# Six-axis sheet-handling robot

**Who needs it**
- Small metal shops still carry thin sheets by hand from table to table.
- They want a floor-standing six-axis robot arm, delivered ready to anchor, with a suction tool.

**What it must do**
- Payload at the flange: 8 kg, tool included.
- Pick and lay sheets up to 4 kg, from 600 × 150 mm upward, at accelerations up to 5 m/s².
- Work with the tool pointing down, 1,150 mm from the base axis, on tables 300 to 800 mm high.
- Swing at least 300° about the base, and turn a sheet half a turn either way.
- Top joint speeds, from base to flange: 120, 120, 120, 225, 145 and 300°/s.
- Repeat a position within ±0.1 mm.

**Limits**
- Arm alone: 220 kg at most, for a workshop crane.
- Floor space for the fixed foot: 1,150 × 560 mm, on concrete.
- Motors: 4 kW in total.

**Must fit**
- Tool face to ISO 9409-1-40-4-M6.
- Our existing control cabinet: 220 V three-phase motor power, 24 V for auxiliaries, two size 10B connectors and one M23.
- Shop air at 6 bar through 6 mm tube.

**Use and upkeep**
- Indoors, with dust and oil mist.
- No joint may drop when power fails.
- The arm must still know its position after 12 months switched off.
- A fitter must restore the zero of any joint without measuring instruments.
- Grease in the three main joints must be changeable without removing covers.

**Volume and cost**
- 400 a year.
- Works cost up to €9,000 for arm, foot and tool, with tooling spread over the first two years. The cabinet is separate.

The designer's answer:

**How far and how high**

I number the joints J1 to J6 from the base. The suction tool puts its cups 176 mm beyond the flange, and the flange sits 114 mm from the wrist centre. With the tool pointing down, the wrist centre is therefore 290 mm above the table, or 590 to 1,090 mm above the floor.

I place the shoulder 170 mm ahead of J1 and 495 mm above the mounting face. If the arm stood straight on the floor, the 800 mm table would lie √(980² + 595²) = 1,146 mm from the shoulder. On a 225 mm pedestal the shoulder is at 720 mm, and the distance falls to √(980² + 370²) = 1,048 mm. The low table needs 989 mm. A lower arm of 560 mm and a forearm 630 mm long, set 155 mm above the elbow axis, reach 560 + 649 = 1,209 mm. The elbow thus stays bent at both tables, away from the straight position where control is poor.

**What the joints have to hold**

I estimate these masses and levers with the arm stretched level: lower arm 33 kg at 0.28 m, elbow 23 kg at 0.61 m, forearm 11 kg at 1.0 m, wrist 3 kg at 1.23 m, payload 8 kg at 1.42 m. The sum is 49 kg m, so J2 holds about 480 N m. A spring or counterweight would reduce that, but a 6 N m motor through 121:1 at 0.8 efficiency already gives 580 N m. I leave the balancer out.

About J3 the same masses give some 146 N m against a reducer rated at 167. That is the tightest margin in the arm, and it decides the material outboard of the elbow. The forearm casting weighs roughly 4 kg in aluminium. In iron it would gain about 6.5 kg at 0.44 m, which is 28 N m, and J3 has only 21 to spare. Forearm and wrist body are therefore A356, and so is the elbow housing, whose weight hangs 0.6 m from J2. The lower arm is ductile iron: its weight hangs close to J2, and the same section in aluminium would have under half the stiffness.

J1 only accelerates. With the arm stretched its inertia is about 65 kg m² without the motor's rotor, so the 1,150 N m peak gives at most 18 rad/s², and 120°/s takes a little over 0.1 s. With a sheet at 1,150 mm, the limit of 5 m/s² allows only 4.3 rad/s².

**Three main joints**

Planetary gearboxes would need separate main bearings and more care over backlash. I buy two-stage cycloidal reducers that contain the joint's bearings, and use the same size at J1 and J2. By rated torque alone J1 could take a smaller one, but a shared part helps the cost aim. At 121:1, 120°/s needs 2,420 rpm from motors rated at 2,500.

The lower arm stands to the right of the middle plane and the J2 motor to the left. A fork round the shoulder would need a second bearing and a wider casting. With the arm on one side, the elbow can also fold back past it.

The J1 motor stands on the axis between the turret's cheeks, so the cables can't go through the centre. They roll in a loop round the column inside the base drum, which allows 340° of swing.

**The wrist and its cables**

I could put all the wrist motors behind the elbow and drive through nested tubes. Those tubes would fill the J4 axis, where I want the cables. Motors inside the forearm add only (1.3 × 0.375 + 0.7 × 0.465) × 9.81 = 8 N m at J3, so they go there.

- **J4:** a 200 W motor sits 48 mm off the axis and drives a hollow 50:1 strain-wave unit through 32 and 64 teeth. The cables pass through a fixed tube with a 22 mm bore.
- **J5:** a 200 W motor drives by belt into an 80:1 strain-wave set.
- **J6:** a 100 W motor drives by belt, mitre gears and a 50:1 unit.

A payload centred 100 mm beyond the flange loads J4 or J5 with about 18 N m; they are rated at 39 and 34. A 600 mm sheet centred under the cups lies 19 mm off the J6 axis, with its far corners 0.33 m away, so 5 m/s² there allows 15 rad/s². Sheet and tool then take about 0.19 kg m² × 15 rad/s² = 3 N m at J6, rated at 11.

**Holding the sheet**

A 4 kg sheet moved sideways at 5 m/s², with friction of 0.5, needs 4 × (9.81 + 5/0.5) = 79 N. A swung load calls for twice that, 158 N. An oily sheet, with friction of 0.1, takes 4 × (9.81 + 5/0.1) = 239 N, or 478 N when swung. Five round 30 mm cups of 24 N each would hold only 120 N. I use five ovals of 80 × 40 mm, ribbed for oily sheet: with four times the area they hold 96 N each, 480 N together. That leaves nothing over if the friction is lower still, so a grip test on oiled sheets must confirm their number; 1.7 kg of payload is free for more. The cups cover 568 × 145 mm, so the smallest sheet seals them all if it lies within 2 mm of its place across its width. They hang on laser-cut bars below a slotted aluminium beam, which a shop can rearrange. The tool weighs 2.3 kg.

**Foot and stops**

J2's peak torque of 1,500 N m comes with a sideways reaction of about 1.7 kN at shoulder height. With the overhanging weight I allow 3 kN m at the floor. A 1,030 × 500 mm plate puts that into four M16 anchors: 3,000 / 0.465 = 6.5 kN, even if one took it all. The pedestal is welded from plate and square tube, and its top is faced afterwards, since welding pulls it out of flat. A dowel and a diamond pin put a replacement arm back in the same place.

J1, J2 and J3 end on polyurethane buffers; J4 to J6 have no stops, and only the controller limits them. The J1 dog and post carry 30 kN at 223 mm radius, or 6.7 kN m.

**Making 400 a year**

Nine shapes are castings. Metal dies for housings this large would weigh heavily on 800 arms, and welded housings would take many hours each. Sand casting needs only patterns and cores. In return I give draft, 3 mm of stock on most milled faces and 5 mm between raw faces that pass each other. Thin metal plates are laser-cut, the pedestal's two thick ones flame-cut, round parts turned, and the J4 gears hobbed and case-hardened. Motors, reducers, bearings, belts and mitre gears are bought.

**Putting it together and keeping it running**

The turret is bolted to the base from below, and the pair is then set on the pedestal. Lower arm, elbow, J4 drive, forearm and wrist follow outward. Three harnesses serve two motors each and part at plugs, so those of arm and wrist can be replaced alone; for the lowest one, turret and base must be parted. Pins through both links set the zero of J1 to J5; a two-pin gauge sets J6. Old grease from J1 runs through a hose to a plug on the connector box. J2 and J3 have their plugs on the outside.

**Check against the brief**

- **Payload 8 kg:** met on estimated masses; J2 holds 480 of 580 N m, J3 146 of 167. The J1 reducer's bearing moment must still be confirmed with its supplier.
- **Sheets:** met by calculation for clean sheets centred under the cups; 480 N against 158 N. For oily ones, 480 N against 478 N rests on a guessed friction and isn't shown; the grip test decides whether cups must be added. The size is met, with 568 × 145 mm over the cups, if the smallest sheet lies within 2 mm of its place. Grip on large ones that sag is to be tested.
- **Reach:** met at both tables; 1,048 mm needed at most, 1,209 available.
- **Swing and half turn:** the swing is met, at 340°. J6 has ±360° of travel, but the tool's two hoses have only 510 mm free between forearm and beam; whether they follow half a turn must still be laid out. With this long tool, J6 turns freely only while J5 is within about 100° of straight; at these tables it needs 36 to 69°.
- **Speeds:** met. J1 to J3 need 2,420 of 2,500 rpm, J5 1,930 and J6 2,500 of 3,000. At 225°/s the J4 motor runs at 3,750 rpm, above its rated 3,000 but below its 5,000 limit, so only in bursts.
- **Repeatability:** to be tested.
- **Arm mass:** met, 180 kg estimated against 220.
- **Floor space:** met, 1,030 × 500 mm within 1,150 × 560.
- **Motor power:** met, 1 + 1.5 + 1 + 0.2 + 0.2 + 0.1 = 4.0 kW.
- **Tool face, cabinet and air:** met for the arm (four M6 on a 40 mm circle, two 10B connectors, one M23, 6 mm unions), but not for the tool's wiring. The ejector's two cables bypass the three connectors and need two outputs and one input free at the cabinet, which I must ask the buyer about.
- **Dust and oil mist:** lip seals and V-rings are in place, and gaskets at the battery, cable box and conduit. The elbow and forearm covers, over unsealed plugs, have no gaskets yet and need them; then to be tested.
- **Power failure:** every motor has a spring brake; holding is to be tested.
- **Position memory:** met with a fresh cell; 8.5 Ah / 0.6 mA is 19 months against 12. A part-used cell must be changed before a long shutdown.
- **Zero setting:** met, with pins and one gauge that must be supplied as tools.
- **Grease:** met for J1 to J3.
- **Cost:** not costed, so the €9,000 isn't shown; castings and bought parts must be quoted first. Sand castings, laser-cut plates and shared reducers and motors serve it.

Three weak spots remain. The buffers take a slow overrun, about 20 J at J1; a runaway at full speed brings some six times as much and crushes them, after which stop and reducer need inspection. Before release, the force of that blow must be worked out against the 30 kN. Without a stop at J4, a controller fault could twist the wrist cables too far; it needs a trailing stop that allows ±180°, which isn't in the model yet. The ejector's cables hang free from the arm and drag over the stop post near the ends of J1. Worn through, they could let go of a sheet in mid-swing. They must run inside the arm to the encoder connector, which has twelve contacts free. Still to be worked out are the room in clips and conduit, a further plug pair in the turret, where the present ones are full, and a way out of the elbow.

The model that follows still has the loose cables. They must be changed before I release the robot, since they could drop a sheet on someone.

design.py (build123d, millimetres) builds the pieces and their assembly, and ends with product, the parts list, where each made piece names the folder of its shop programs. Its other words: bodies: what moves as one, the first standing still; joins: how the copies of a body hold; joints: a tree, each at 0 in the pose drawn; couples: gears, screws, belts and cables; order: each copy with the way it comes from, and how far; show: about six seconds of the product at work; stands: false if it is held, hung or bolted down; mounted: what a wall, door or bench holds; yearly: how many are made in a year; spec: the ratings, loads, sizes and flows of such a product; drives: what moves each axis; tools: tool points with their payload; harnesses: wires and cables with their ends, holds and runs, cut to length; tolerances: datums, sizes and fits that matter, by piece. Part 1 of 5:

FILE: design.py
"""Six-axis handling robot, 8 kg payload, on its pedestal and with its suction tool."""

import math
from collections import defaultdict
from functools import cache
from typing import NamedTuple

from build123d import *


PITCH = {3: 0.5, 4: 0.7, 5: 0.8, 6: 1, 8: 1.25, 10: 1.5, 12: 1.75, 16: 2}  # ISO metric coarse
CLEARANCE = {3: 3.4, 4: 4.5, 5: 5.5, 6: 6.6, 8: 9, 10: 11, 16: 18}
COUNTERBORE = {3: 6, 4: 8, 5: 10, 6: 11, 16: 32}


def facing(origin, normal, along):
    return Plane(origin, x_dir=along, z_dir=normal)


def behind(plane, z=0):
    """The plane z further on, seen from its other side."""
    return facing(plane.offset(z).origin, -plane.z_dir, plane.x_dir)


def beside(plane, u, v, z=0):
    return facing(plane.from_local_coords((u, v, z)), plane.z_dir, plane.x_dir)


def polar(r, angle):
    return r * math.cos(math.radians(angle)), r * math.sin(math.radians(angle))


def circle_of(pcd, count, start=0):
    return [polar(pcd / 2, start + 360 * k / count) for k in range(count)]


def corners(w, h):
    return [(w / 2, h / 2), (-w / 2, h / 2), (-w / 2, -h / 2), (w / 2, -h / 2)]


class Flat(NamedTuple):
    """A machined flat, w x h with corners r, under `over` of metal; land: its width where it is only a rim."""
    name: str
    face: Plane
    w: float
    h: float
    r: float
    over: float
    land: float = 0


class Bore(NamedTuple):
    """A round seat sunk into a face, with a lead-in; cored: the opening that is there before; fit: H7; over: stock on the face."""
    name: str
    face: Plane
    d: float
    depth: float
    cored: float = 0
    lead: float = 0.5
    fit: bool = True
    over: float = 0


class Spigot(NamedTuple):
    """The end of a hub, cut down to d over a length."""
    name: str
    face: Plane
    d: float
    depth: float


class Drill(NamedTuple):
    """Holes of d from a face, under `over` of metal; with tap, a thread of that size and length; sink: a counterbore's diameter."""
    name: str
    face: Plane
    spots: list
    d: float
    depth: float
    tap: float = 0
    thread: float = 0
    pitch: float = 0
    over: float = 0
    sink: float = 0
    reamed: bool = False
    point: float = 0.18  # of d: 140 degrees


def tapped(name, face, spots, m, thread, pitch=0, over=0):
    pitch = pitch or PITCH[m]
    return Drill(name, face, spots, round(m - pitch + 0.01, 1), round(thread + 2 * pitch, 1), m, thread, pitch, over)


class Bolts(NamedTuple):
    """A screwed joint: its face looks toward the heads, which stand `grip` above it."""
    name: str
    face: Plane
    spots: list
    m: int
    length: int
    grip: float
    kind: str = "ISO4762"

    def threads(self, through=0):
        reach = through + 2 * PITCH[self.m] if through else self.length - self.grip + 1.6 * PITCH[self.m]
        return tapped(self.name, self.face, self.spots, self.m, math.ceil(2 * reach) / 2)

    def holes(self, sunk=0):
        return Drill(self.name, self.face.offset(self.grip), self.spots, CLEARANCE[self.m], self.grip + 0.3, over=sunk, sink=COUNTERBORE[self.m] if sunk else 0)

    def holes_from_joint(self):
        return Drill(self.name, behind(self.face), [(u, -v) for u, v in self.spots], CLEARANCE[self.m], self.grip + 1)

    def on(self, face):
        return self._replace(face=face)


class Turned(NamedTuple):
    """A turned piece from z = start: steps (diameter, up to z) outside and inside, with a lead-in on every outer corner; grooves: (diameter, width, up to z)."""
    start: float
    outside: list
    inside: list = []
    lead: float = 0.5
    grooves: list = []


class Servo(NamedTuple):
    frame: float
    length: float
    flange: float
    spigot: float
    pcd: float
    screw: int
    shaft: float
    reach: float


class Cycloid(NamedTuple):
    flange: float
    body: float
    pcd: float
    screw: int
    output: float
    spots: list
    drain: tuple


CENTRE = [(0, 0)]
RIGHT, LEFT, AHEAD, BACK, UP, DOWN = (1, 0, 0), (-1, 0, 0), (0, 1, 0), (0, -1, 0), (0, 0, 1), (0, 0, -1)

# ---------------------------------------------------------------- Axes and pose
MOUNT_Z = 225  # floor to the robot's mounting face
SHOULDER_Y, SHOULDER_Z = 170, 495  # J1 to J2
ARM_L = 560  # J2 to J3
ELBOW_Z = 155  # J3 to J4
WRIST_Y = 630  # J3 to the wrist centre, along J4
FLANGE_Z = 114  # wrist centre to the tool flange
POSE = {"J1": -76, "J2": 18, "J3": 23.5, "J4": 0, "J5": 48.5, "J6": 14}
TRAVEL = {"J1": (-170, 170), "J2": (-85, 120), "J3": (-170, 85), "J4": (-180, 180), "J5": (-135, 135), "J6": (-360, 360)}
J2_STOP, J3_STOPS = 122.5, (-171, 85.5)  # where the buffers land, just past the travel
STOCK, GRIND_STOCK = 3, 0.5  # on the milled and the ground faces of castings
DRAFT = 1.5
SHEET, PLATE = 3.04, 4.76
GASKET_T, GASKET_FITTED = 1.5, 1.25  # nitrile sheet, squeezed by a sixth
GLAND_PLATE_T, GLAND_PLATE_R, GLAND_THREAD = 6.35, 3, (32, 1.5)
PLUG_WINDOW = 40  # the widest plug of the harness, 37 x 7, passes the window
TIGHT, SLIDING = 0.02, 0.02  # a thin bearing is tight (k6, N7) on the ring that turns against its load, and slides (g6, H7) on the other
PILOT_PLAY, FLOAT_PLAY = 0.03, 0.12  # of large spigots: H7/h6, milled to gauge, where they centre a gear; more elsewhere
DOWEL_SLIP, FOOT_SLIP = 0.02, 0.03  # over size, of the holes that go over two pressed pins
DOWEL_POSITION = 0.02  # the zone in which each of two dowel holes lies
ARM_PIN, WRIST_PIN = 6, 4  # the mastering pins that enter both links of a joint at its zero

# ---------------------------------------------------------------- Drives
SERVO_1000 = Servo(130, 140, 14, 110, 145, 8, 22, 35)
SERVO_1500 = SERVO_1000._replace(length=165)
SERVO_200 = Servo(60, 116, 7, 50, 70, 4, 11, 30)
SERVO_100 = Servo(40, 100, 5, 30, 46, 3, 8, 30)
ENCODER_D, ENCODER_L = 66, 34  # the large motors' ribbed cap
POWER_SOCKET, SIGNAL_SOCKET = (74, 12, -78), (38, 13, 17)  # the second from the cap's end
GROUPS_OF_FOUR = [polar(r, 120 * k + a) for k in range(3) for r, a in ((56, -18), (56, 0), (56, 18), (38, 0))]
GROUPS_OF_THREE = [polar(39, 180 * k + a) for k in range(2) for a in (55, 90, 125)]
RV_LARGE = Cycloid(190, 150, 176, 8, 134, GROUPS_OF_FOUR, (-55, 0))  # compact type with three cranks, size 60
RV_SMALL = Cycloid(145, 120, 134, 6, 104, GROUPS_OF_THREE, (39, -15))
RV_WALL, RV_SEAT, RV_FLANGE, RV_OUT, RV_WEB = 22, 45, 16, 98, 18  # along the axis, from the motor's face; flange and web: their thickness
RV_PILOT, RV_RATIO = 3, 121
INPUT_SEAL = (35, 52, 7)
INPUT_GEAR_END, INPUT_GEAR_WEB, SEAL_WASHER_T = 52, 10, 1
CARRIER_SEAL, CARRIER_GROOVE = 40, 1.55  # the O-ring round the carrier's bore, and the depth of its groove
DRAIN_D, DRAIN_SEAL = 6, 10  # grease goes in on the motor's side and leaves through the carrier
J1_DRIVE = facing((0, 0, 245), DOWN, RIGHT)
J2_DRIVE = facing((0, SHOULDER_Y, SHOULDER_Z), RIGHT, DOWN)
J3_DRIVE = facing((-6, 0, 0), RIGHT, UP)
ADAPTER_D, ADAPTER_T = 160, 10


def motor_bolts(drive, servo, length):
    return Bolts("motor screws", behind(drive), circle_of(servo.pcd, 4, 45), servo.screw, length, servo.flange)


def case_bolts(drive, rv, between=0):
    return Bolts("reducer screws", drive.offset(RV_SEAT - between), circle_of(rv.pcd, 16, 11.25), rv.screw, 30 + between, RV_FLANGE + between)


def carrier_bolts(face, rv):
    return Bolts("carrier screws", face, rv.spots, 10, 35, RV_WEB)


def motor_seat(drive):
    return [Bore("motor pilot", behind(drive), SERVO_1000.spigot, 5, 36), motor_bolts(drive, SERVO_1000, 25).threads()]


def reducer_seat(drive, rv, mouth):
    return [Bore("room for the reducer flange", drive.offset(mouth), rv.flange + 3, mouth - RV_SEAT, rv.body - 8, fit=False),
            Bore("reducer seat", drive.offset(RV_SEAT), rv.body, RV_SEAT - RV_WALL, rv.body - 16, 1),
            Bore("floor of the reducer seat", drive.offset(RV_WALL + STOCK), rv.body - 12, STOCK, 36, 0, False),
            Bore("shaft seal seat", drive.offset(RV_WALL), INPUT_SEAL[1], INPUT_SEAL[2] + 1, 36),
            Bore("way for the input gear", drive.offset(RV_WALL - INPUT_SEAL[2] - 1), 44, 10, 36, 0, False), case_bolts(drive, rv).threads()]


def grease_port(name, face, depth, over=0):
    return tapped(name, face, CENTRE, 10, 11, 1, over)._replace(depth=depth, point=0.3)


def outlet_face(carrier, rv):
    return beside(carrier.face, *rv.drain, RV_WEB)


def zero_hole(face, d, depth, **more):
    return Drill("zero pin", face, CENTRE, d, depth, reamed=True, **more)


def window(name, face, d, wall):
    return Drill(name, face, CENTRE, d, wall + 2, point=0.3 * (d <= 25))


def clip_bolt(origin, normal, toward):
    return Bolts("cable clip screw", facing(origin, normal, toward), CENTRE, 5, 10, 2.4)


# ---------------------------------------------------------------- Pedestal and base; +x is toward the connectors
FLOOR_L, FLOOR_W, FLOOR_T, FLOOR_X = 1030, 500, 25.4, 260
ANCHORS = [(FLOOR_X + x, y) for x, y in corners(940, 430)]
SPARE_ANCHORS = [(735, 0), (485, -200), (485, 200), (220, 0)]
COLUMN_W, COLUMN_WALL = 279.4, 9.525
TOP_W, TOP_PLATE, TOP_T = 356, 25.4, 23  # the plate is faced after welding
COLUMN_H = MOUNT_Z - FLOOR_T - TOP_T
FOOT_W, FOOT_T = 350, 20
DRUM_R, DRUM_H, DRUM_IN, DRUM_FLOOR = 172, 214, 160, 22
RELIEF_R, RELIEF_H = 150, 5  # under the foot
POST_R = 83  # the column that carries the J1 reducer
CARRIER_Z = J1_DRIVE.origin.Z - RV_OUT
BOX_X, BOX_W, BOX_H, BOX_Z = 247, 180, 140, 102
STOP_X, STOP_TOP, STOP_RIB_TOP = 220, 228, 206
STOP_POST = [(160, 13), (204, 13, 20), (241, 19.2, 3)]  # half of its plan; the buffers land flat on its flanks at 170.5 degrees
STOP_FLARE = [(-42, 170), (42, 170), (14, 200), (-14, 200)]  # its foot is flared to bear a stop at top speed
ROOF_RIB = [(-66, 61), (-22, 47, 20), (22, 47, 20), (66, 61)]  # under the post, inside the connector box
FOOT_BOLTS = Bolts("foot bolts", Plane.XY, corners(310, 310), 16, 35, FOOT_T - 2, "ISO4017")
FOOT_DOWELS, FOOT_DOWEL, FOOT_DOWEL_SUNK = [(158, 105), (-158, -105)], (10, 24), 14
DIAMOND_LAND, DIAMOND_W = 2, 7  # the second is a diamond pin, with its lands across the line to the first
BOX_FACE = facing((BOX_X, 0, BOX_Z), RIGHT, AHEAD)
BOX_BOLTS = Bolts("connector plate screws", BOX_FACE, corners(164, 110), 5, 16, PLATE)
HOODS = [(-6, -6), (46, -6)]  # on the connector plate: power, encoders
HOOD_SCREWS, HOOD_WINDOW = corners(32, 83), (35, 65)  # heavy-duty housing, size 10B
ROUND_PLUG, AIR_INLET, EARTH_STUD = (-52, 20), (-62, 46), (-52, -30)
ZERO_L, ZERO_T = 35, 9.53  # the zero plate: one pin passes through it into the turret's rear pad
ZERO_PLATE = [(-ZERO_L / 2, 4.5), (-10, 9, 5), (ZERO_L / 2, 12, 2)]  # half of its plan; the dog stays clear of it, even with a buffer crushed
ZERO_BOLTS = Bolts("zero plate screws", facing((STOP_X - 1, 0, STOP_TOP), UP, RIGHT), [(12.5, 7.5), (12.5, -7.5)], 4, 16, ZERO_T, "ISO7380")
ZERO_DOWELS, ZERO_DOWEL, ZERO_DOWEL_SUNK = [(3, 6.5), (3, -6.5)], (4, 16), 8
J1_CARRIER = carrier_bolts(facing((0, 0, CARRIER_Z), DOWN, LEFT), RV_LARGE)
J1_OUTLET = facing((POST_R - 1.5, 0, CARRIER_Z - RV_WEB / 2), RIGHT, AHEAD)
J1_DRAIN, J1_DRAIN_WALL = facing((200, BOX_W / 2, J1_OUTLET.origin.Z), AHEAD, RIGHT), 15  # a hose leads the old grease to this plug in the connector box's side
BASE_CLIP = clip_bolt((*polar(116, -50), DRUM_FLOOR + 4), UP, (*polar(1, -50), 0))
BASE_CUTS = {
    "underside": [Flat("mounting face", behind(Plane.XY), FOOT_W + 24, FOOT_W + 24, 33, STOCK, 90), FOOT_BOLTS.holes_from_joint(),
                  Drill("dowel holes", behind(Plane.XY), [(x, -y) for x, y in FOOT_DOWELS], FOOT_DOWEL[0] + FOOT_SLIP, 12, reamed=True),
                  Flat("seat of the carrier screws", J1_CARRIER.face.offset(RV_WEB), 130, 130, 65, STOCK)],
    "top": [Flat("column top", Plane.XY.offset(CARRIER_Z + RV_PILOT), 176, 176, 88, STOCK),
            Bore("carrier pilot", Plane.XY.offset(CARRIER_Z + RV_PILOT), RV_LARGE.output, RV_PILOT), J1_CARRIER.holes_from_joint(),
            Drill("grease way", behind(beside(J1_CARRIER.face, *RV_LARGE.drain)), CENTRE, DRAIN_D, RV_WEB / 2),
            Flat("stop post", ZERO_BOLTS.face, 56, 48, 9, STOCK), ZERO_BOLTS.threads(),
            Drill("zero plate dowels", ZERO_BOLTS.face, ZERO_DOWELS, ZERO_DOWEL[0] - TIGHT / 2, ZERO_DOWEL_SUNK + 2, reamed=True),
            Drill("spot faces of the foot bolts", Plane.XY.offset(FOOT_BOLTS.grip), FOOT_BOLTS.spots, 0, 0, over=3, sink=COUNTERBORE[16])],
    "ground": [Flat("connector face", BOX_FACE, BOX_W + 16, BOX_H + 10, 0, GRIND_STOCK)],
    "jig": [Drill("fixture holes", Plane.XY.offset(DRUM_FLOOR), circle_of(276, 8, 22.5), 6.6, DRUM_FLOOR - RELIEF_H + 1), BASE_CLIP.threads(), BOX_BOLTS.threads(),
            grease_port("grease outlet", J1_OUTLET, 29, 1), tapped("grease drain", J1_DRAIN, CENTRE, 10, J1_DRAIN_WALL + 2, 1, 1)]}

# ---------------------------------------------------------------- Turret; origin on the mounting face, +y forward
DISC_R, DISC_Z, DECK_Z, TURRET_R = 197, 218, 243, 155
DISC = [(0, 205.5), (100, 208), (103, DISC_Z - 2, 2), (DISC_R, DISC_Z + 0.5, 2), (DISC_R, DISC_Z + 8, 3), (164, 231, 6), (159, DECK_Z - 2, 5), (0, DECK_Z + 2)]
CHEEK_IN, CHEEK_WEB, CHEEK_OUT, CHEEK_TOP = 82, 101, 112, 451
CHEEK = [(-170, 230), (172, 230), (172, CHEEK_TOP + 4), (-17, CHEEK_TOP + 4, 3), (-17, 429, 10), (-170, 258)]
CHEEK_RECESS = [(-112, 252, 8), (150, 252), (150, 330), (60, 365, 30), (5, 418, 10), (-112, 288, 8)]
SCOOP = [(0, -125), (157, -125), (141, -74, 8), (104, -58, 40), (87, -25, 40), (86, 5), (0, 5)]  # about J2, round its motor
SHOULDER_R, SHOULDER_X, HUB_X = 122, 75, 71
SHOULDER = [(0, -STOCK), (79, -STOCK), (82, 1.5), (SHOULDER_R, 33, 4), (SHOULDER_R - 1, SHOULDER_X + STOCK), (0, SHOULDER_X + STOCK)]
CRADLE_R, RIM_D = 111, 212
DUST_RINGS, DUST_RING_W, DUST_RING_ROOM = (188, 146), 8, 20  # V-rings, type L: their shafts, their fitted width, and what their counterface is larger
J2_STOP_BLOCK = [(0, 60), (40, 60), (62, 90, 6), (18, 154, 6), (0, 154, 4)]  # from the face of the arm's buffer; cast on and standing proud of the cheek
J2_ZERO_R, J3_ZERO_R = 136, 100
EYE_X = 97
SIDE_FACE = facing((-132, 6, 307), LEFT, BACK)
SIDE_W, SIDE_H, SIDE_R = 110, 74, 9
SIDE_WINDOW, SIDE_WINDOW_R, SIDE_DEPTH = (80, 58), 6, 36
SIDE_BOLTS = Bolts("side plate screws", SIDE_FACE, corners(92, 54), 4, 12, SHEET + GASKET_FITTED, "ISO7380")
BOARD_W, BOARD_H, BOARD_T, STANDOFF_L = 76, 54, 1.6, 8
CELL_Y = 8
BOARD_HOLES, CELL_PEGS = corners(68, 46), [(-15.9, CELL_Y), (15.9, CELL_Y)]
LID_FACE = facing((162, 0, 0), RIGHT, AHEAD)
LID = [(-62, 246, 4), (34, 246, 4), (75, 293, 4), (18, 350, 4), (6, 350, 4), (-62, 284, 4)]
CABLE_BOX = [(-64, 224), (18, 224), (81.5, 295.5, 5), (25, 352, 2), (6, 352, 2), (-64, 285, 5)]
LID_BOLTS = Bolts("cable box screws", LID_FACE, [(11, 343), (64, 294), (31, 254), (-54, 254)], 4, 12, SHEET + GASKET_FITTED, "ISO7380")
LID_WINDOW = [(-53, 268, 4), (-42, 255, 4), (20, 255, 4), (57, 296, 4), (10, 337, 4), (-53, 280, 4)]
CABLE_BOX_X, CABLE_BOX_DRAFT = 107, 1.1
ENTRY_FACE, ENTRY_PLATE, ENTRY_WALL = facing((138, 48, 324), (0, 1, 1), (0, 1, -1)), (72, 47), 18
ENTRY_BOLTS = Bolts("entry plate screws", ENTRY_FACE, [(-29, 0), (29, 0)], 5, 16, GLAND_PLATE_T + GASKET_FITTED)
TURRET_GLAND = ENTRY_FACE.offset(ENTRY_BOLTS.grip)
BACK_WALL = 6  # it shuts the cable box and the battery pocket off from the open motor bay
BOX_INLET, BATTERY_INLET = facing((CABLE_BOX_X, -17, 280), RIGHT, AHEAD), beside(SIDE_FACE, 0, 13, -SIDE_DEPTH)
BOX_GROMMET, BATTERY_GROMMET = (PLUG_WINDOW, 16), (22, 9)  # hole and bore
PAD_Z, PAD_W, PAD_Y = 257, 146, -106
CABLE_HOLE = (-2, -136, 88, 40)  # x, y, length, width
CABLE_COVER = [(-57, -108, 4), (-57, -210), (57, -210), (57, -133, 4), (78, -116, 4), (78, -49, 4), (0, -108, 6)]
CABLE_COVER_ROOM = [(-52, -113), (-52, -182), (-22, -190), (22, -190), (52, -182), (52, -131), (86, -104), (86, -36), (33, -76), (40, -84), (2, -113)]
CABLE_COVER_RIDGE = facing((52, -102, 0), (*polar(1, 131), 0), (*polar(1, 41), 0))  # from here on it is a roof over the harness, up to the cheek
CABLE_COVER_H = 50
CABLE_COVER_BOLTS = Bolts("cable cover screws", Plane.XY.offset(PAD_Z), [(64, -174), (-64, -174), (-64, -122), (64, -142)], 4, 12, 5)
DOG_FACE = facing((0, 182, 231), UP, RIGHT)
# The controller brakes each axis inside its travel; the buffers take a slow overrun, about 20 J at J1 (48 degrees a second) and 9 J at J2 and J3.
# A runaway at top speed, 127 J at J1, crushes them: they are then renewed, and stop and reducer inspected. Dog and post bear 30 kN, each dowel 24 kN
DOG_BOLTS = Bolts("stop dog screws", DOG_FACE, [(-13, 0), (13, 0)], 10, 35, 22)
DOG_DOWELS, DOG_DOWEL, DOG_DOWEL_SUNK, DOG_DOWEL_TIGHT = [(-33, 0), (33, 0)], (10, 30), 12, 0.03
DOG_W, DOG_NECK, DOG_FOOT, DOG_NOSE, DOG_DROP, DOG_BUFFER = 16, 24, 88, (19, 55), 29, (41, -16)  # the foot is widened for the dowels
DOG = [(DOG_FOOT / 2, -12, 3), (DOG_FOOT / 2, 8, 3), (DOG_NECK / 2, 18, 10), (DOG_NECK / 2, DOG_NOSE[1], 2)]  # half of its plan
BUFFER, J1_BUFFER = (22, 8, 8), (25, 14, 7)  # diameter, height, stud
DISC_CLIP = clip_bolt((*polar(118, -126), DISC_Z - 5), DOWN, (*polar(1, -126), 0))
DECK_CLIP = clip_bolt((-24, 104, DECK_Z + 4), UP, BACK)
CHEEK_BUFFER = facing((EYE_X, 36, CHEEK_TOP + 12), UP, RIGHT)
J2_PLUG = facing((7.8, SHOULDER_Y, SHOULDER_Z + 90), (-40, 0, 31.5), AHEAD)
J1_CASE = case_bolts(J1_DRIVE, RV_LARGE, ADAPTER_T)
J1_ZERO_PIN = facing((0, 0.5 - DISC_R, STOP_TOP + ZERO_T / 2), BACK, RIGHT)
DECK_HOLES = [(50, -99), (-50, -99), (-68, 95), (-22, 124)]  # they bolt the casting to the mill and are plugged afterwards
TURRET_CUTS = {
    "underside": [Flat("adapter seat", J1_CASE.face, 206, 206, 103, STOCK, 32), Bore("adapter bore", J1_CASE.face, ADAPTER_D, 36, ADAPTER_D - 8, 1), J1_CASE.threads(), DISC_CLIP.threads(),
                  tapped(DOG_BOLTS.name, behind(DOG_FACE, DISC_Z - DOG_FACE.origin.Z), DOG_BOLTS.spots, DOG_BOLTS.m, 17, over=0.5),
                  Drill("stop dog dowels", behind(DOG_FACE, DISC_Z - DOG_FACE.origin.Z), DOG_DOWELS, DOG_DOWEL[0] - DOG_DOWEL_TIGHT, 16, over=0.5, reamed=True)],
    "arm side": [Flat("shoulder rim", J2_DRIVE.offset(SHOULDER_X), RIM_D, RIM_D, RIM_D / 2, STOCK, 16),
                 Bore("seat of the dust ring", J2_DRIVE.offset(SHOULDER_X), DUST_RINGS[0] + DUST_RING_ROOM, SHOULDER_X - HUB_X + 1, 184, 0, False), *reducer_seat(J2_DRIVE, RV_LARGE, HUB_X - 1),
                 Flat("cable box face", beside(LID_FACE, 9, 304), 164, 122, 9, STOCK, 56), LID_BOLTS.threads(), zero_hole(beside(J2_DRIVE, -J2_ZERO_R, 0, 74), ARM_PIN, 16),
                 Flat("seat of the entry plate", beside(facing(ENTRY_FACE.origin, RIGHT, ENTRY_FACE.x_dir), 0, 10, -25), 112, 20, 9, 52)],
    "motor side": [Flat("motor face", behind(J2_DRIVE), 168, 168, 84, STOCK), *motor_seat(J2_DRIVE)],
    "ground": [Flat("side plate face", SIDE_FACE, SIDE_W + 12, SIDE_H + 12, 0, GRIND_STOCK), Flat("stop dog pad", DOG_FACE, DOG_FOOT + 8, 28, 0, GRIND_STOCK)],
    "top": [*[Flat("eye bolt seat", facing((s * EYE_X, 0, CHEEK_TOP), UP, RIGHT), 50, 42, 9, 4) for s in (-1, 1)],
            Flat("cable cover pad", facing((0, -154, PAD_Z), UP, RIGHT), 158, 108, 9, STOCK + 2),
            tapped("eye bolts", Plane.XY.offset(CHEEK_TOP), [(-EYE_X, 0), (EYE_X, 0)], 10, 20), tapped("buffer stud", CHEEK_BUFFER, CENTRE, 6, 10)],
    "clamping": [tapped("fixture holes", Plane.XY.offset(DECK_Z + 1), DECK_HOLES, 8, 14)._replace(depth=34)],
    "jig": [grease_port("grease inlet", J2_PLUG, 28, 1), window("way for the arm harness", ENTRY_FACE, PLUG_WINDOW, ENTRY_WALL), ENTRY_BOLTS.threads(), SIDE_BOLTS.threads(),
            window("cable box inlet", BOX_INLET, BOX_GROMMET[0], BACK_WALL), window("battery inlet", BATTERY_INLET, BATTERY_GROMMET[0], BACK_WALL),
            DECK_CLIP.threads(), CABLE_COVER_BOLTS.threads(), zero_hole(J1_ZERO_PIN, ARM_PIN, 12, point=0.3)]}
J1_GREASE = (0, -70.5)  # behind the motor
J1_ADAPTER = Turned(0, [(ADAPTER_D - FLOAT_PLAY, RV_SEAT - ADAPTER_T), (RV_LARGE.flange, RV_SEAT)],
                    [(SERVO_1000.spigot, 5), (44, RV_WALL - INPUT_SEAL[2] - 1), (INPUT_SEAL[1], RV_WALL), (RV_LARGE.body, RV_SEAT)], 0.8)

# ---------------------------------------------------------------- Lower arm; origin on J2, +z toward J3
HUB_R, HEAD_R, WAIST, FLANK_R = 99, 80, 63, 2000
WAIST_Z, ARM_TAPER = math.sqrt((HUB_R + FLANK_R) ** 2 - (WAIST + FLANK_R) ** 2), 0.03
HEAD_COLLAR = [(0, HUB_X - STOCK), (HEAD_R, HUB_X - STOCK), (HEAD_R - 0.3, 81, 2), (66, 94), (0, 94)]
ARM_X, ARM_WALL, ARM_WEB = 193, 9, 154
ARM_OUTER = [(60, -110), (149, -110), (158, 5, 120), (ARM_X + STOCK, 100, 80), (ARM_X + STOCK, 428, 60), (137, 540, 150), (112, 650), (60, 650)]  # x, z
ARM_INNER = [(50, 0), (84, 0), (84, 92), (124, 96, 22), (124, 370, 200), (98, 440), (98, 490), (79, 492), (79, ARM_L), (50, ARM_L)]
ARM_POCKET = [(50, 104), (116, 104), (ARM_WEB - 8, 160, 30), (ARM_WEB - 8, 384, 30), (112, 455), (50, 455)]
ARM_FLOOR = [(RV_OUT + RV_WEB + STOCK, -100), (RV_OUT + RV_WEB + STOCK, 62, 20), (ARM_WEB, 154, 30), (ARM_WEB, 388, 30), (122, 462, 30), (122, 520), (230, 520), (230, -100)]
ARM_RIBS, RIB_SLANT = ((214, -1), (248, 1), (319, -1), (348, 1)), 15  # their ends slant up and down in turn
SPINE_W, SPINE_H, TROUGH_W = 62, 7, 38  # the back of the cable channel stands out between the flanks
CAST_ROOM = 5  # between raw cast faces that pass each other: 1.5 for each, and 2 to spare
HEAD_OUT = J3_DRIVE.origin.X + RV_OUT
J2_CARRIER = carrier_bolts(facing((RV_OUT, 0, 0), RIGHT, UP), RV_LARGE)
J3_CARRIER = carrier_bolts(facing((HEAD_OUT, 0, ARM_L), RIGHT, UP), RV_SMALL)
ARM_FACE = facing((ARM_X, 0, 0), RIGHT, AHEAD)
ARM_COVER_BOLTS = Bolts("arm cover screws", ARM_FACE, [(s * y, 130 + 90 * k) for k, y in enumerate((55, 49, 45, 44)) for s in (-1, 1)], 4, 12, PLATE, "ISO7380")
ARM_COVER_ENDS, ARM_COVER_NOTCHES = (108, 420), (168, 364)
ARM_CLIPS = [clip_bolt((ARM_WEB, -25, z), RIGHT, AHEAD) for z in (226, 328)]
HEAD_BUFFER_Y = 64
HEAD_BUFFERS = [facing((108, s * HEAD_BUFFER_Y, 492), (0, s, 0), UP) for s in (-1, 1)]
LUG_X, LUG_BUFFER = 79, facing((92, 38, 139), AHEAD, UP)
ARM_ZERO_PINS = [(LUG_X, 0, J2_ZERO_R), (77, 0, ARM_L - J3_ZERO_R)]
ARM_OUTLETS = [outlet_face(J2_CARRIER, RV_LARGE), outlet_face(J3_CARRIER, RV_SMALL)]


def on_arm_back(x, z):
    """The place and the normal of the arm's rear flank."""
    outward = Vector(0, -WAIST - FLANK_R, WAIST_Z) - Vector(0, -WAIST, z)
    return Vector(x, -WAIST - FLANK_R, WAIST_Z) - outward.normalized() * (FLANK_R + ARM_TAPER * (x - HUB_X + STOCK)), outward.normalized() + (ARM_TAPER, 0, 0)


LINE_CLIPS = [clip_bolt(at, normal, Vector(UP).cross(normal)) for at, normal in (on_arm_back(112, 440), on_arm_back(146, 170))]


def hub_cuts(z, ring, rv, out):
    face = facing((HUB_X, 0, z), LEFT, UP)
    return [Flat("hub face", face, ring + 20, ring + 20, ring / 2 + 10, STOCK, 34), Spigot("seat of the dust ring", face, ring, DUST_RING_W - 1),
            Bore("room for the reducer", face, rv.body + 4, out - RV_PILOT - HUB_X, rv.output - 4, fit=False),
            Bore("carrier pilot", face.offset(HUB_X + RV_PILOT - out), rv.output, RV_PILOT, over=2)]


ARM_CUTS = {
    "reducer side": [*hub_cuts(0, DUST_RINGS[0], RV_LARGE, RV_OUT), *hub_cuts(ARM_L, DUST_RINGS[1], RV_SMALL, HEAD_OUT), J2_CARRIER.holes_from_joint(), J3_CARRIER.holes_from_joint(),
                     *[zero_hole(facing(at, LEFT, UP), ARM_PIN, 12) for at in ARM_ZERO_PINS]],
    "cover side": [Flat("cover face", beside(ARM_FACE, 0, 264), 180, 400, 33, STOCK), Flat("seat of the J2 screws", J2_CARRIER.face.offset(RV_WEB), 136, 136, 68, 2 * STOCK),
                   Flat("seat of the J3 screws", J3_CARRIER.face.offset(RV_WEB), 100, 100, 50, STOCK), ARM_COVER_BOLTS.threads(), *[clip.threads(8) for clip in ARM_CLIPS],
                   *[grease_port("grease outlet", face, RV_WEB + 1)._replace(point=0.18) for face in ARM_OUTLETS]],
    "clamping": [Drill("fixture holes", facing((ARM_WEB, 0, 0), RIGHT, AHEAD), [(y, z) for y in (-38, 38) for z in (180, 372)], 6.6, 9)],
    **{side: [tapped("buffer seat", face, CENTRE, 6, 10, over=4)._replace(sink=BUFFER[0] + 2)] for side, face in zip(("back", "front"), HEAD_BUFFERS)},
    "jig": [tapped("buffer stud", LUG_BUFFER, CENTRE, 6, 10), LINE_CLIPS[0].threads(14), LINE_CLIPS[1].threads()._replace(point=0.3)]}

# ---------------------------------------------------------------- Elbow; origin on J3, +y along J4
J4_AXIS = facing((0, 0, ELBOW_Z), AHEAD, RIGHT)
BARREL_R, BARREL_WALL, BARREL_REAR, BARREL_NOSE = 80, 7, -70, 180
BULGE_X, BULGE_R, BULGE_END = -50, 55, 54
ELBOW_X, ELBOW_HUB_R = 72, 90
ELBOW_BLOCK = [(-79, -74, 8), (79, -74, 14), (84, 130), (-70, 130), (-70, 74), (-79, 64, 6)]
GUSSET = [(60, -6), (80, 4), (176, 96), (176, 120), (60, 120)]
BULKHEAD, J4_SEAT = 82, 100
J4_OFFSET, J4_MOTOR_Y = 48, 40
J4_DRIVE = facing((-J4_OFFSET, J4_MOTOR_Y, ELBOW_Z), AHEAD, UP)
J4_BODY, J4_FLANGE, J4_OUT_D, J4_OUT, J4_IN_D, J4_IN, J4_BORE = 90, 115, 76, 21, 42, 33.5, 29  # strain wave unit 25
J4_UNIT_BOLTS = Bolts("J4 reducer screws", J4_AXIS.offset(J4_SEAT), circle_of(102, 12), 4, 16, 9)
TUBE_SEAL = (26, 38, 5)  # between the cable tube and the hollow shaft
J4_SHAFT_BOLTS = Bolts("hollow shaft screws", J4_AXIS.offset(J4_SEAT + J4_OUT), circle_of(57, 12), 4, 16, 10)
J4_GEAR_BOLTS = Bolts("gear screws", behind(J4_AXIS, J4_SEAT - J4_IN), circle_of(35.5, 6), 3, 12, 8)
GEAR_CASE_BOLTS = Bolts("gear case screws", behind(J4_AXIS, BULKHEAD), [polar(51.5, a) for a in (45, 105, 255, 315)], 5, 50, BULKHEAD - J4_MOTOR_Y)
NOSE_D, NOSE_T = 128, 7
NOSE_BOLTS = Bolts("nose ring screws", J4_AXIS.offset(BARREL_NOSE), circle_of(144, 8, 22.5), 4, 10, 2.8)
REAR_FACE = behind(J4_AXIS, BARREL_REAR)
REAR_BOLTS = Bolts("elbow cover screws", REAR_FACE, [(0, 73), (0, -73), (73, 0), (-91, 23), (-91, -23)], 4, 16, 8)
REAR_COVER_L, REAR_CAP_R = 68, 45
OUTLET_W = 20
LEAD_OUTLET = facing((-44, -65.3, OUTLET_W / 2), (*polar(1, -120), 0), (*polar(1, -30), 0))  # a notch in the rim, so that the cover lifts off the J3 leads
ELBOW_BOX_X = 124
ELBOW_BOX = [(40, 14), (74, 22, 20), (ELBOW_BOX_X + STOCK, 92, 4), (ELBOW_BOX_X + STOCK, 152, 4), (40, 176)]  # x, y
GLAND_FACE = facing((ELBOW_BOX_X, 122, 138), RIGHT, AHEAD)
GLAND_PLATE, UNION_PLATE = (47, 47), (36, 33)
GLAND_PLATE_BOLTS = Bolts("gland plate screws", GLAND_FACE, corners(37, 37), 4, 16, GLAND_PLATE_T + GASKET_FITTED, "ISO7380")
UNION_PLATE_BOLTS = Bolts("union plate screws", beside(GLAND_FACE, 0, 48), corners(26, 23), 4, 10, SHEET, "ISO7380")
ELBOW_GLAND, ELBOW_AIR = GLAND_FACE.offset(GLAND_PLATE_BOLTS.grip), UNION_PLATE_BOLTS.face.offset(SHEET)
BLANKING_SCREW = Bolts("blanking screw", facing((100.5, 57, 120), (70, -53, 0), UP), CENTRE, 4, 10, 0, "ISO7380")
EJECTOR_FACE = facing((20, 140, ELBOW_Z + BARREL_R + 2), UP, AHEAD)
EJECTOR_BOLTS = Bolts("ejector screws", EJECTOR_FACE, [(-14, 0), (14, 0)], 4, 25, 19)
J3_PLUG = facing((15, 8, -73.6), DOWN, RIGHT)
J3_ZERO_PIN = facing((68, 0, -J3_ZERO_R), RIGHT, UP)
J4_ZERO_PIN = (0, 73.5)  # under the axis
J4_INLET_ANGLE, J4_OUTLET_ANGLE = -165, -60
J4_GREASE_WAYS = [polar(56, J4_INLET_ANGLE), polar(57, J4_OUTLET_ANGLE)]  # through the bulkhead: from the nipple onto the pinion, and from the top of the gear room to its plug
J4_NIPPLE, J4_OUTLET, NOSE_VENT = (facing(J4_AXIS.from_local_coords((*polar(BARREL_R, a), y)), J4_AXIS.from_local_coords(polar(1, a)) - J4_AXIS.origin, AHEAD)
                                   for a, y in ((J4_INLET_ANGLE, 91), (J4_OUTLET_ANGLE, 91), (180, 163)))
GUSSET_X = 30
STOP_POCKET = (51, 37, 8, 80.5, 79.5)  # width, height, corner, y, z
STOP_PAD, STOP_WALL_X = [(61, 65, 6), (118, 65, 8), (153, 108), (153, 114), (61, 114, 5)], 120  # its walls back the whole height of the block against the 22 kN of a J3 overrun
STOP_BLOCK_BOLTS = Bolts("stop block screws", Plane.YZ.offset(68), [(76, 83), (94, 83)], 10, 70, 51)
BULKHEAD_HOLES = [polar(54, side * a) for a in (15, 75, 135) for side in (-1, 1)]  # they bolt the casting to the mill
ELBOW_CUTS = {
    "arm side": [Flat("rim", facing((ELBOW_X, 0, 0), RIGHT, UP), 186, 186, 93, STOCK, 24), Bore("seat of the dust ring", facing((ELBOW_X, 0, 0), RIGHT, UP), DUST_RINGS[1] + DUST_RING_ROOM, ELBOW_X - HUB_X + 1, 140, fit=False),
                 *reducer_seat(J3_DRIVE, RV_SMALL, HUB_X - 1 - J3_DRIVE.origin.X), Flat("gland face", beside(GLAND_FACE, 0, 20), 84, 120, 9, STOCK),
                 Bore("way for the arm harness", GLAND_FACE, PLUG_WINDOW, 12, fit=False), tapped("air union", UNION_PLATE_BOLTS.face, CENTRE, 14, 13, 1), GLAND_PLATE_BOLTS.threads(10.5), UNION_PLATE_BOLTS.threads(),
                 Flat("stop block pocket", beside(STOP_BLOCK_BOLTS.face, *STOP_POCKET[3:]), *STOP_POCKET[:3], STOP_WALL_X + 1 - STOP_BLOCK_BOLTS.face.origin.X),
                 STOP_BLOCK_BOLTS.threads(), zero_hole(J3_ZERO_PIN, ARM_PIN, 32)],
    "motor side": [Flat("motor face", behind(J3_DRIVE), 144, 150, 9, STOCK), *motor_seat(J3_DRIVE)],
    "nose": [Flat("nose face", NOSE_BOLTS.face, 166, 166, 83, STOCK, 24), Bore("nose ring seat", NOSE_BOLTS.face, NOSE_D, 22, NOSE_D - 8),
             Flat("J4 reducer seat", J4_UNIT_BOLTS.face, 121, 121, 60.5, STOCK, 20), Bore("J4 reducer bore", J4_UNIT_BOLTS.face, J4_BODY, J4_SEAT - BULKHEAD + STOCK + 1, J4_BODY - 6),
             J4_UNIT_BOLTS.threads(), NOSE_BOLTS.threads(), zero_hole(beside(NOSE_BOLTS.face, *J4_ZERO_PIN), WRIST_PIN, 10)],
    "rear": [Flat("cover face", beside(REAR_FACE, -11, 4), 200, 170, 33, STOCK), Flat("gear case seat", GEAR_CASE_BOLTS.face, 127, 127, 63.5, STOCK, 24), GEAR_CASE_BOLTS.threads(), REAR_BOLTS.threads(),
             Drill("grease ways", GEAR_CASE_BOLTS.face, [(u, -v) for u, v in J4_GREASE_WAYS], 4, 10)],
    "clamping": [Drill("fixture holes", J4_UNIT_BOLTS.face, BULKHEAD_HOLES, 6, 20, over=STOCK), *[Drill("seats of the fixture screws", face, BULKHEAD_HOLES, 14, 5.5, over=STOCK + 1, point=0.3) for face in (J4_UNIT_BOLTS.face, GEAR_CASE_BOLTS.face)]],
    "jig": [grease_port("grease inlet", J3_PLUG, 24, 1), EJECTOR_BOLTS.threads(), tapped("grease nipple", J4_NIPPLE, CENTRE, 6, 8)._replace(depth=25, point=0.3),
            tapped("grease outlet", J4_OUTLET, CENTRE, 6, 8)._replace(depth=24, point=0.3), tapped("vent of the dry nose chamber", NOSE_VENT, CENTRE, 5, 7)._replace(depth=18), BLANKING_SCREW.threads(11)]}
MODULE, PINION_TEETH, GEAR_TEETH, BACKLASH = 1, 32, 64, 0.06
GEAR_CASE_BACK, GEAR_CASE_R, GEAR_CASE_FLAT, GEAR_CASE_EAR = 13, 62, 50, 10
J4_MOTOR_BOLTS = motor_bolts(facing((-J4_OFFSET, 0, J4_MOTOR_Y), UP, RIGHT), SERVO_200, 16)
SHELF_T, SHELF_BEND, SHELF_Y, SHELF_L, SHELF_FOOT = 1.9, 2, 7, 104, 23
SHELF_X, SHELF_FOOT_X = (-14, 62), (19, 46)
SHELF_BOLTS = Bolts("cable shelf screws", behind(Plane.XY, J4_MOTOR_Y), [(26, -22), (39, -22)], 4, 10, SHELF_T)
GEAR_CASE_CUTS = {
    "gear side": [Bore("reducer pilot", Plane.XY.offset(BULKHEAD), J4_BODY, 10), Bore("room for the gear", Plane.XY.offset(BULKHEAD - 10), 76, BULKHEAD - 10 - J4_MOTOR_Y - GEAR_CASE_BACK, lead=0, fit=False),
                  Flat("grease channel", beside(Plane.XY.rotated((0, 0, J4_OUTLET_ANGLE)), 45, 0, BULKHEAD - 14), 29, 7, 3.3, 14),
                  Drill("grease way", Plane.XY.offset(BULKHEAD), J4_GREASE_WAYS[:1], 4.2, 11), GEAR_CASE_BOLTS.on(behind(Plane.XY, BULKHEAD)).holes_from_joint()],
    "motor side": [Bore("room for the pinion", J4_MOTOR_BOLTS.face, 37, BULKHEAD - 9.5 - J4_MOTOR_Y, lead=0, fit=False), Bore("motor pilot", J4_MOTOR_BOLTS.face, SERVO_200.spigot, 3.5, 37),
                   Bore("cable tube seat", SHELF_BOLTS.face, 27, GEAR_CASE_BACK + 0.5), J4_MOTOR_BOLTS.threads(GEAR_CASE_BACK), SHELF_BOLTS.threads()]}
J4_GEAR = Turned(-3, [(MODULE * (GEAR_TEETH + 2), J4_GEAR_BOLTS.grip)], [(J4_IN_D, 0), (J4_BORE, J4_GEAR_BOLTS.grip)], 0.3)
J4_PINION = Turned(8, [(24, 18), (MODULE * (PINION_TEETH + 2), 30)], [(SERVO_200.shaft, 30)], 0.3)
PINION_SCREW_Z, KEY_W, KEY_TOP = 13, 4, 7  # DIN 6885 key of an 11 shaft
CABLE_TUBE = Turned(J4_MOTOR_Y - 3, [(32, J4_MOTOR_Y), (27.06, J4_MOTOR_Y + GEAR_CASE_BACK), (TUBE_SEAL[0], 132)], [(22, 132)], 0.4)
J4_BEARING, J4_SEAL = (80, 100, 10), (85, 105, 8)
J4_BEARING_Y, J4_SEAL_Y = 167, BARREL_NOSE + NOSE_T - J4_SEAL[2]
J4_SHOULDER_Y = J4_BEARING_Y + J4_BEARING[2]
SNAP_RING, SNAP_GROOVE_W = (78, 83.6, 2), 2.15  # it keeps the inner ring on its shoulder; the outer ring floats, as the reducer locates the shaft
NECK_Y, NECK_PILOT = 196, 136  # the hollow shaft's flange
SHAFT_WEB_Y = J4_SEAT + J4_OUT + J4_SHAFT_BOLTS.grip
TUBE_SEAL_Y = SHAFT_WEB_Y - 3  # the shoulder that backs this seal against the grease
HOLLOW_SHAFT = Turned(J4_SEAT + J4_OUT - 2, [(79.6, 161), (J4_BEARING[0] + TIGHT, J4_SHOULDER_Y), (J4_SEAL[0], 188), (NECK_PILOT - FLOAT_PLAY, NECK_Y)],
                      [(J4_OUT_D, J4_SEAT + J4_OUT), (TUBE_SEAL[1], TUBE_SEAL_Y), (30, SHAFT_WEB_Y), (68, NECK_Y)], grooves=[(SNAP_RING[0], SNAP_GROOVE_W, J4_BEARING_Y)])
NOSE_RING = Turned(J4_BEARING_Y - 1, [(NOSE_D - 2 * FLOAT_PLAY, BARREL_NOSE), (2 * BARREL_R, BARREL_NOSE + NOSE_T)],
                   [(J4_BEARING[1], J4_SHOULDER_Y + 0.5), (96, J4_SEAL_Y), (J4_SEAL[1], BARREL_NOSE + NOSE_T)])

# ---------------------------------------------------------------- Forearm; origin on J4 above J3
FORE_R, FORE_X, FORK_X, FORK_Y, NECK_R = 52, 56, 40, 525, 46
FORE_REAR, FORE_FULL, COVER_H = 272, 318, 27
NECK = [(0, 185), (78, 185), (78, 199, 3), (68, 207), (NECK_R, 208, 3), (NECK_R, 300), (0, 300)]
TIE_BAR = (282, -5)
NECK_FACE = facing((0, NECK_Y, 0), AHEAD, RIGHT)
NECK_BOLTS = Bolts("forearm screws", NECK_FACE, circle_of(126, 4, -13) + circle_of(126, 4, 13), 6, 16, 9)  # a straight key passes along the forearm's four sides
NECK_SEAT_W, NECK_SEAT_R = 15.5, 7.5  # their heads bear on flats, which the cutter's flank mills from both sides
NECK_SEATS = [(55.5, 0, 110, 18), *[(8.5, s * 68.5, 41, 40) for s in (1, -1)]]  # x, z, length, depth
COVER_SPOTS = [(y, s * z) for y, z in ((286, 29), (423, 45.5), (536, 45.5)) for s in (-1, 1)]
COVER_FACES = [facing((s * FORE_X, 0, 0), (s, 0, 0), AHEAD) for s in (1, -1)]
COVER_BOLTS = [Bolts("cover screws", face, COVER_SPOTS, 4, 12, 4) for face in COVER_FACES]
FORK_BORE, FORK_FLANGE, FORK_PCD = 76, 92, 84.5
J5_ZERO_PIN = (FORK_PCD / 2, 0)  # under the left cover, through the fork into the wrist body
FORK_BOLTS = [Bolts("carrier screws", beside(face, WRIST_Y, 0), circle_of(FORK_PCD, 6, 30), 4, 12, 4) for face in COVER_FACES]
BELT_PITCH, PULLEY_TEETH, BELT_W = 3, 30, 6  # HTD 3M
BELT_SPANS = (255, 165)  # J5, J6
BRACKET_X, BRACKET_H, BRACKET_WS = 46, 87, (68, 52)
WRIST_DRIVES = [beside(face, WRIST_Y - span, 0, BRACKET_X - FORE_X) for face, span in zip(COVER_FACES, BELT_SPANS)]
BRACKET_BOLTS = [Bolts("bracket screws", face, corners(w - 22, 75), 4, 12, PLATE) for face, w in zip(WRIST_DRIVES, BRACKET_WS)]
BRACKET_WASHER = (4.3, 9, 0.8)  # ISO 7089; it bridges the slot under each screw's head
FOREARM_CUTS = {
    side: [Flat("cover face", beside(face, 478, 0), 450, 130, 33, STOCK), Bore("fork bore", fork.face, FORK_BORE, FORE_X - FORK_X + 1, FORK_BORE - 8),
           Flat("bracket seat", bracket.face, w + 10, BRACKET_H + 4, 7, FORE_X - BRACKET_X), cover.threads(), fork.threads(), bracket.threads(),
           *[Flat("seat of the forearm screws", beside(face, NECK_Y + NECK_BOLTS.grip + NECK_SEAT_W / 2, z, x - FORE_X), NECK_SEAT_W, length, NECK_SEAT_R, depth)
             for x, z, length, depth in NECK_SEATS]]
    for side, face, fork, bracket, cover, w in zip(("right side", "left side"), COVER_FACES, FORK_BOLTS, BRACKET_BOLTS, COVER_BOLTS, BRACKET_WS)}
FOREARM_CUTS["left side"].append(zero_hole(beside(FORK_BOLTS[1].face, *J5_ZERO_PIN), WRIST_PIN, FORE_X - FORK_X + 2))
HOSE_TEE = facing((0, 490, FORE_R + 1), UP, RIGHT)
FORE_DRAFT = 1.05
FORE_SLOPE = math.tan(math.radians(FORE_DRAFT))
HOSE_CLIPS = [clip_bolt((s * 48, 572, FORE_R + 1 - 48 * FORE_SLOPE), (s * FORE_SLOPE, 0, 1), (s, -0.7, -FORE_SLOPE)) for s in (1, -1)]
FOREARM_CUTS["jig"] = [tapped("stud of the hose tee", HOSE_TEE, CENTRE, 6, 10), *[clip.threads() for clip in HOSE_CLIPS]]
FOREARM_CUTS["neck"] = [Flat("flange rim", behind(NECK_FACE, -8), 164, 164, 82, STOCK + 1), Bore("hollow shaft pilot", behind(NECK_FACE, -8), NECK_PILOT, 8, 60), NECK_BOLTS.holes_from_joint(),
                        zero_hole(behind(beside(NECK_FACE, *J4_ZERO_PIN), -8), WRIST_PIN, 24)]

# ---------------------------------------------------------------- Wrist; origin at its centre, +z toward the flange
WRIST_R, WRIST_X, WRIST_NOSE = 45, 38, 62
J5_SIDE, J6_SIDE = facing((0, 0, 0), RIGHT, AHEAD), facing((0, 0, 0), LEFT, AHEAD)

J5_BEARING, TRUNNION_BEARING, SHAFT_BEARING, PILOT_BEARING = (60, 78, 10), (40, 52, 7), (8, 16, 5), (5, 13, 4)
CUP_X, SPLINE_X, SPLINE_D, SPLINE_W = 20.7, 42, 70, 7.5  # strain wave cup set 20
J5_BEARING_X, TRUNNION_X, INNER_X, OUTER_X, SHAFT_END = 23, 26, 31, 55, 77  # where the bearings begin
J5_SEAL, TRUNNION_SEAL, COLLAR_SEAL = (70, 80, 5), (45, 55, 4), (10, 18, 4)  # lip seals: in both sides of the wrist body, and on the collars of the two belt shafts
J5_SEAL_X, TRUNNION_SEAL_X = 33.5, WRIST_X - TRUNNION_SEAL[2]
FACE_RING, FACE_RING_ROOM = (55, 1), (57.2, 0.75)  # O-rings on both faces of the circular spline and under the J6 reducer; their recess
NOSE_O_RING, NOSE_O_RING_ROOM = (32, 1.5), (36, 1.15)  # between wrist body and J6 bearing housing
MITRE_TEETH, MITRE_BACK, MITRE_SCREW_Z, MITRE_ROOM = 24, 24, 20, 11
SHIM = 0.46  # under the trunnion; picked from 0.3 to 0.76 so that the wrist has no end play
PULLEY_X, SHAFT_SEAT = OUTER_X + SHAFT_BEARING[2], SHAFT_BEARING[1] - TIGHT / 2
WAVE_HUB_X, WAVE_END = 36.5, SPLINE_X + 7
HUB_SCREW_Z, WAVE_SCREW_Z, J6_SCREW_Z = PULLEY_X + 4.5, WAVE_HUB_X + 3, 65.5
CUP_BOLTS = Bolts("flexspline screws", J5_SIDE.offset(CUP_X), circle_of(24, 8, 22.5), 5, 16, 8.5)
CUP_DOWELS, CUP_DOWEL, CUP_DOWEL_SUNK, CUP_PILOT = circle_of(27, 2), (3, 10), 7.1, 12
WAVE_SHIM, END_FLOAT = (8, 14, 0.5), 0.3  # the shim is picked from 0.1 to 1, so that the wave generator has no end play between collar and circlip
CIRCLIP_GROOVE, CIRCLIP_T = (7.6, 0.9, WAVE_HUB_X - WAVE_SHIM[2]), 0.8  # DIN 471, shaft 8
SPLINE_BOLTS = Bolts("circular spline screws", Plane.XY.offset(SPLINE_X), circle_of(62, 12, 15), 3, 20, 16)
J6_BOLTS = Bolts("J6 reducer screws", Plane.XY.offset(WRIST_NOSE), circle_of(68, 8, 22.5), 4, 25, 17)
J6_SEAT, J6_OUT, J6_D, J6_PILOT = 70, 102, 76, 48
FLANGE_BOLTS = Bolts("flange screws", Plane.XY.offset(J6_OUT), circle_of(38, 8, 22.5), 3, 12, 7)
J5_CARRIER = Turned(J5_BEARING_X, [(J5_BEARING[0] - SLIDING, 33), (66, 34), (J5_SEAL[0], 39), (FORK_BORE - 0.03, FORE_X), (FORK_FLANGE, FORE_X + 4)],
                    [(54, SPLINE_X - FACE_RING_ROOM[1]), (FACE_RING_ROOM[0], SPLINE_X), (SPLINE_D, FORE_X + 4)], 0.3)
J5_CAP = Turned(SPLINE_X + SPLINE_W, [(SPLINE_D - 0.03, SPLINE_X + SPLINE_BOLTS.grip), (30, PULLEY_X + 1)],
                [(FACE_RING_ROOM[0], SPLINE_X + SPLINE_W + FACE_RING_ROOM[1]), (COLLAR_SEAL[1], OUTER_X - 0.5), (SHAFT_SEAT, PULLEY_X), (13.5, PULLEY_X + 1)], 0.3)
CUP_CLAMP = Turned(CUP_X - 4, [(CUP_PILOT - 0.02, CUP_X + 0.2), (15.98, CUP_X + 3), (31.8, CUP_X + CUP_BOLTS.grip)],  # it stays within the flexspline's boss, 32 across
                   [(9, CUP_X + 3), (PILOT_BEARING[1] - TIGHT / 2, CUP_X + CUP_BOLTS.grip)], 0.4)
J5_SHAFT = Turned(CUP_X + 3, [(PILOT_BEARING[0] - SLIDING, CUP_X + 7 + END_FLOAT), (7, 33), (8, WAVE_END), (COLLAR_SEAL[0], OUTER_X), (8, SHAFT_END)], lead=0.3, grooves=[CIRCLIP_GROOVE])
TRUNNION = Turned(TRUNNION_X, [(TRUNNION_BEARING[0] - SLIDING, TRUNNION_X + TRUNNION_BEARING[2]), (43.5, 33.8), (TRUNNION_SEAL[0], 44), (FORK_BORE - 0.03, FORE_X + SHIM), (FORK_FLANGE, FORE_X + 4)],
                  [(COLLAR_SEAL[1], INNER_X - 0.5), (SHAFT_SEAT, INNER_X + 5), (13.5, OUTER_X), (SHAFT_SEAT, PULLEY_X)], 0.4)
MITRE_SHAFT = Turned(9, [(8, MITRE_BACK), (COLLAR_SEAL[0], INNER_X), (8, SHAFT_END)], lead=0.3)
J6_HOUSING = Turned(INNER_X, [(31.98, WRIST_NOSE), (J6_D, J6_SEAT)], [(SHAFT_SEAT, INNER_X + 5), (13.5, OUTER_X), (SHAFT_SEAT, PULLEY_X), (24, J6_SEAT - 1.5), (J6_PILOT, J6_SEAT)], 0.4)
TOOL_FLANGE = Turned(J6_OUT - 1.5, [(70, FLANGE_Z - 6), (49.98, FLANGE_Z)], [(J6_PILOT, J6_OUT), (16, FLANGE_Z - 5), (25, FLANGE_Z)], 0.4)  # ISO 9409-1-40-4-M6
TOOL_PCD = 40
TOOL_DOWEL, TOOL_DOWEL_D = [(TOOL_PCD / 2, 0)], 6
MITRE_PORTS = [facing((0, s * (WRIST_R + 0.5), 0), (0, s, 0), UP) for s in (1, -1)]  # grease in and out
J5_PORTS = [beside(Plane.XY, *spot, SPLINE_X + SPLINE_BOLTS.grip) for spot in circle_of(42, 2, 90)]
J6_ZERO_PINS = [facing((0, -r, z), BACK, UP) for r, z in ((WRIST_X + 1, 54), (35, 104.5))]  # a gauge with two pins bridges wrist body and flange
WRIST_CUTS = {
    "reducer side": [Flat("side", J5_SIDE.offset(WRIST_X), 120, 150, 33, STOCK), Bore("seal seat", J5_SIDE.offset(WRIST_X), J5_SEAL[1], WRIST_X - J5_SEAL_X),
                     Bore("bearing seat", J5_SIDE.offset(J5_SEAL_X), J5_BEARING[1] - TIGHT, J5_SEAL_X - J5_BEARING_X, lead=0),
                     Bore("flexspline seat", J5_SIDE.offset(J5_BEARING_X), 73, J5_BEARING_X - CUP_X, lead=0, fit=False), Bore("clamp pilot", CUP_BOLTS.face, CUP_PILOT, 12, lead=0.3), CUP_BOLTS.threads(CUP_X - MITRE_ROOM),
                     Drill("flexspline dowels", CUP_BOLTS.face, CUP_DOWELS, CUP_DOWEL[0], 8, reamed=True)],
    "trunnion side": [Flat("side", J6_SIDE.offset(WRIST_X), 120, 150, 33, STOCK), Bore("seal seat", J6_SIDE.offset(WRIST_X), TRUNNION_SEAL[1], TRUNNION_SEAL[2]),
                      Bore("bearing seat", J6_SIDE.offset(TRUNNION_SEAL_X), TRUNNION_BEARING[1] - TIGHT, TRUNNION_SEAL_X - TRUNNION_X, lead=0),
                      Bore("room for the mitre gears", J6_SIDE.offset(TRUNNION_X), 48, TRUNNION_X + MITRE_ROOM, lead=0, fit=False), zero_hole(facing((-WRIST_X, 0, J5_ZERO_PIN[0]), LEFT, UP), WRIST_PIN, 8)],
    "nose": [Flat("nose face", J6_BOLTS.face, 110, 110, 33, STOCK + 1), Bore("room for the O-ring", J6_BOLTS.face, *NOSE_O_RING_ROOM, lead=0, fit=False),
             Bore("J6 housing seat", J6_BOLTS.face.offset(-NOSE_O_RING_ROOM[1]), NOSE_O_RING[0], WRIST_NOSE - NOSE_O_RING_ROOM[1] - INNER_X + 1, lead=0.3),
             Bore("way for the mitre gear", Plane.XY.offset(INNER_X - 1), 27, 25, lead=0, fit=False), J6_BOLTS.threads()],
    "jig": [*[grease_port("grease port", face, 24, 0.5) for face in MITRE_PORTS], zero_hole(J6_ZERO_PINS[0], WRIST_PIN, 6, point=0.3)]}

# ---------------------------------------------------------------- Suction tool; origin on the flange, +z toward the work
TOOL_PLATE = (110, 60, 11)
TOOL_BOLTS = Bolts("tool screws", Plane.XY, circle_of(TOOL_PCD, 4, 45), 6, 12, 4.5)
BEAM_L, BEAM_X, BEAM_W, BEAM_H, BEAM_CORE, SLOT_W, SLOT_LIP = 610, -25, 60, 30, 6.8, 8.2, 2.2  # slot 8 profile, 30 x 60
BEAM_BOLTS = Bolts("beam screws", Plane.XY.offset(TOOL_PLATE[2]), corners(90, BEAM_W / 2), 6, 30, 20.5)  # from the work's side
POSTS = [(165, 0, (-80, 80)), (-90, -55, (-64, 64)), (-290, -60, (55,))]  # along the beam, the bar's angle, its cups
POST_FOOT, POST_L = (76, 46, 6.35), 93
POST_FOOT_BOLTS = Bolts("post foot screws", Plane.XY, [(28, BEAM_W / 4), (-28, -BEAM_W / 4)], 6, 14, POST_FOOT[2])
POST_BOLT = Bolts("post screw", behind(Plane.XY), CENTRE, 6, 16, POST_FOOT[2], "ISO10642")
BAR_BOLT = Bolts("cup bar screw", Plane.XY.offset(POST_L), CENTRE, 6, 16, PLATE)
TOOL_POST = Turned(0, [(28, 14), (20, POST_L)])
BAR_W, CUP_HOLE, SUNK_HEAD = 24, 8.5, 13.5
CUP_L, CUP_W = 80, 40  # oval
TEES = (185, -70, -175)  # along the beam
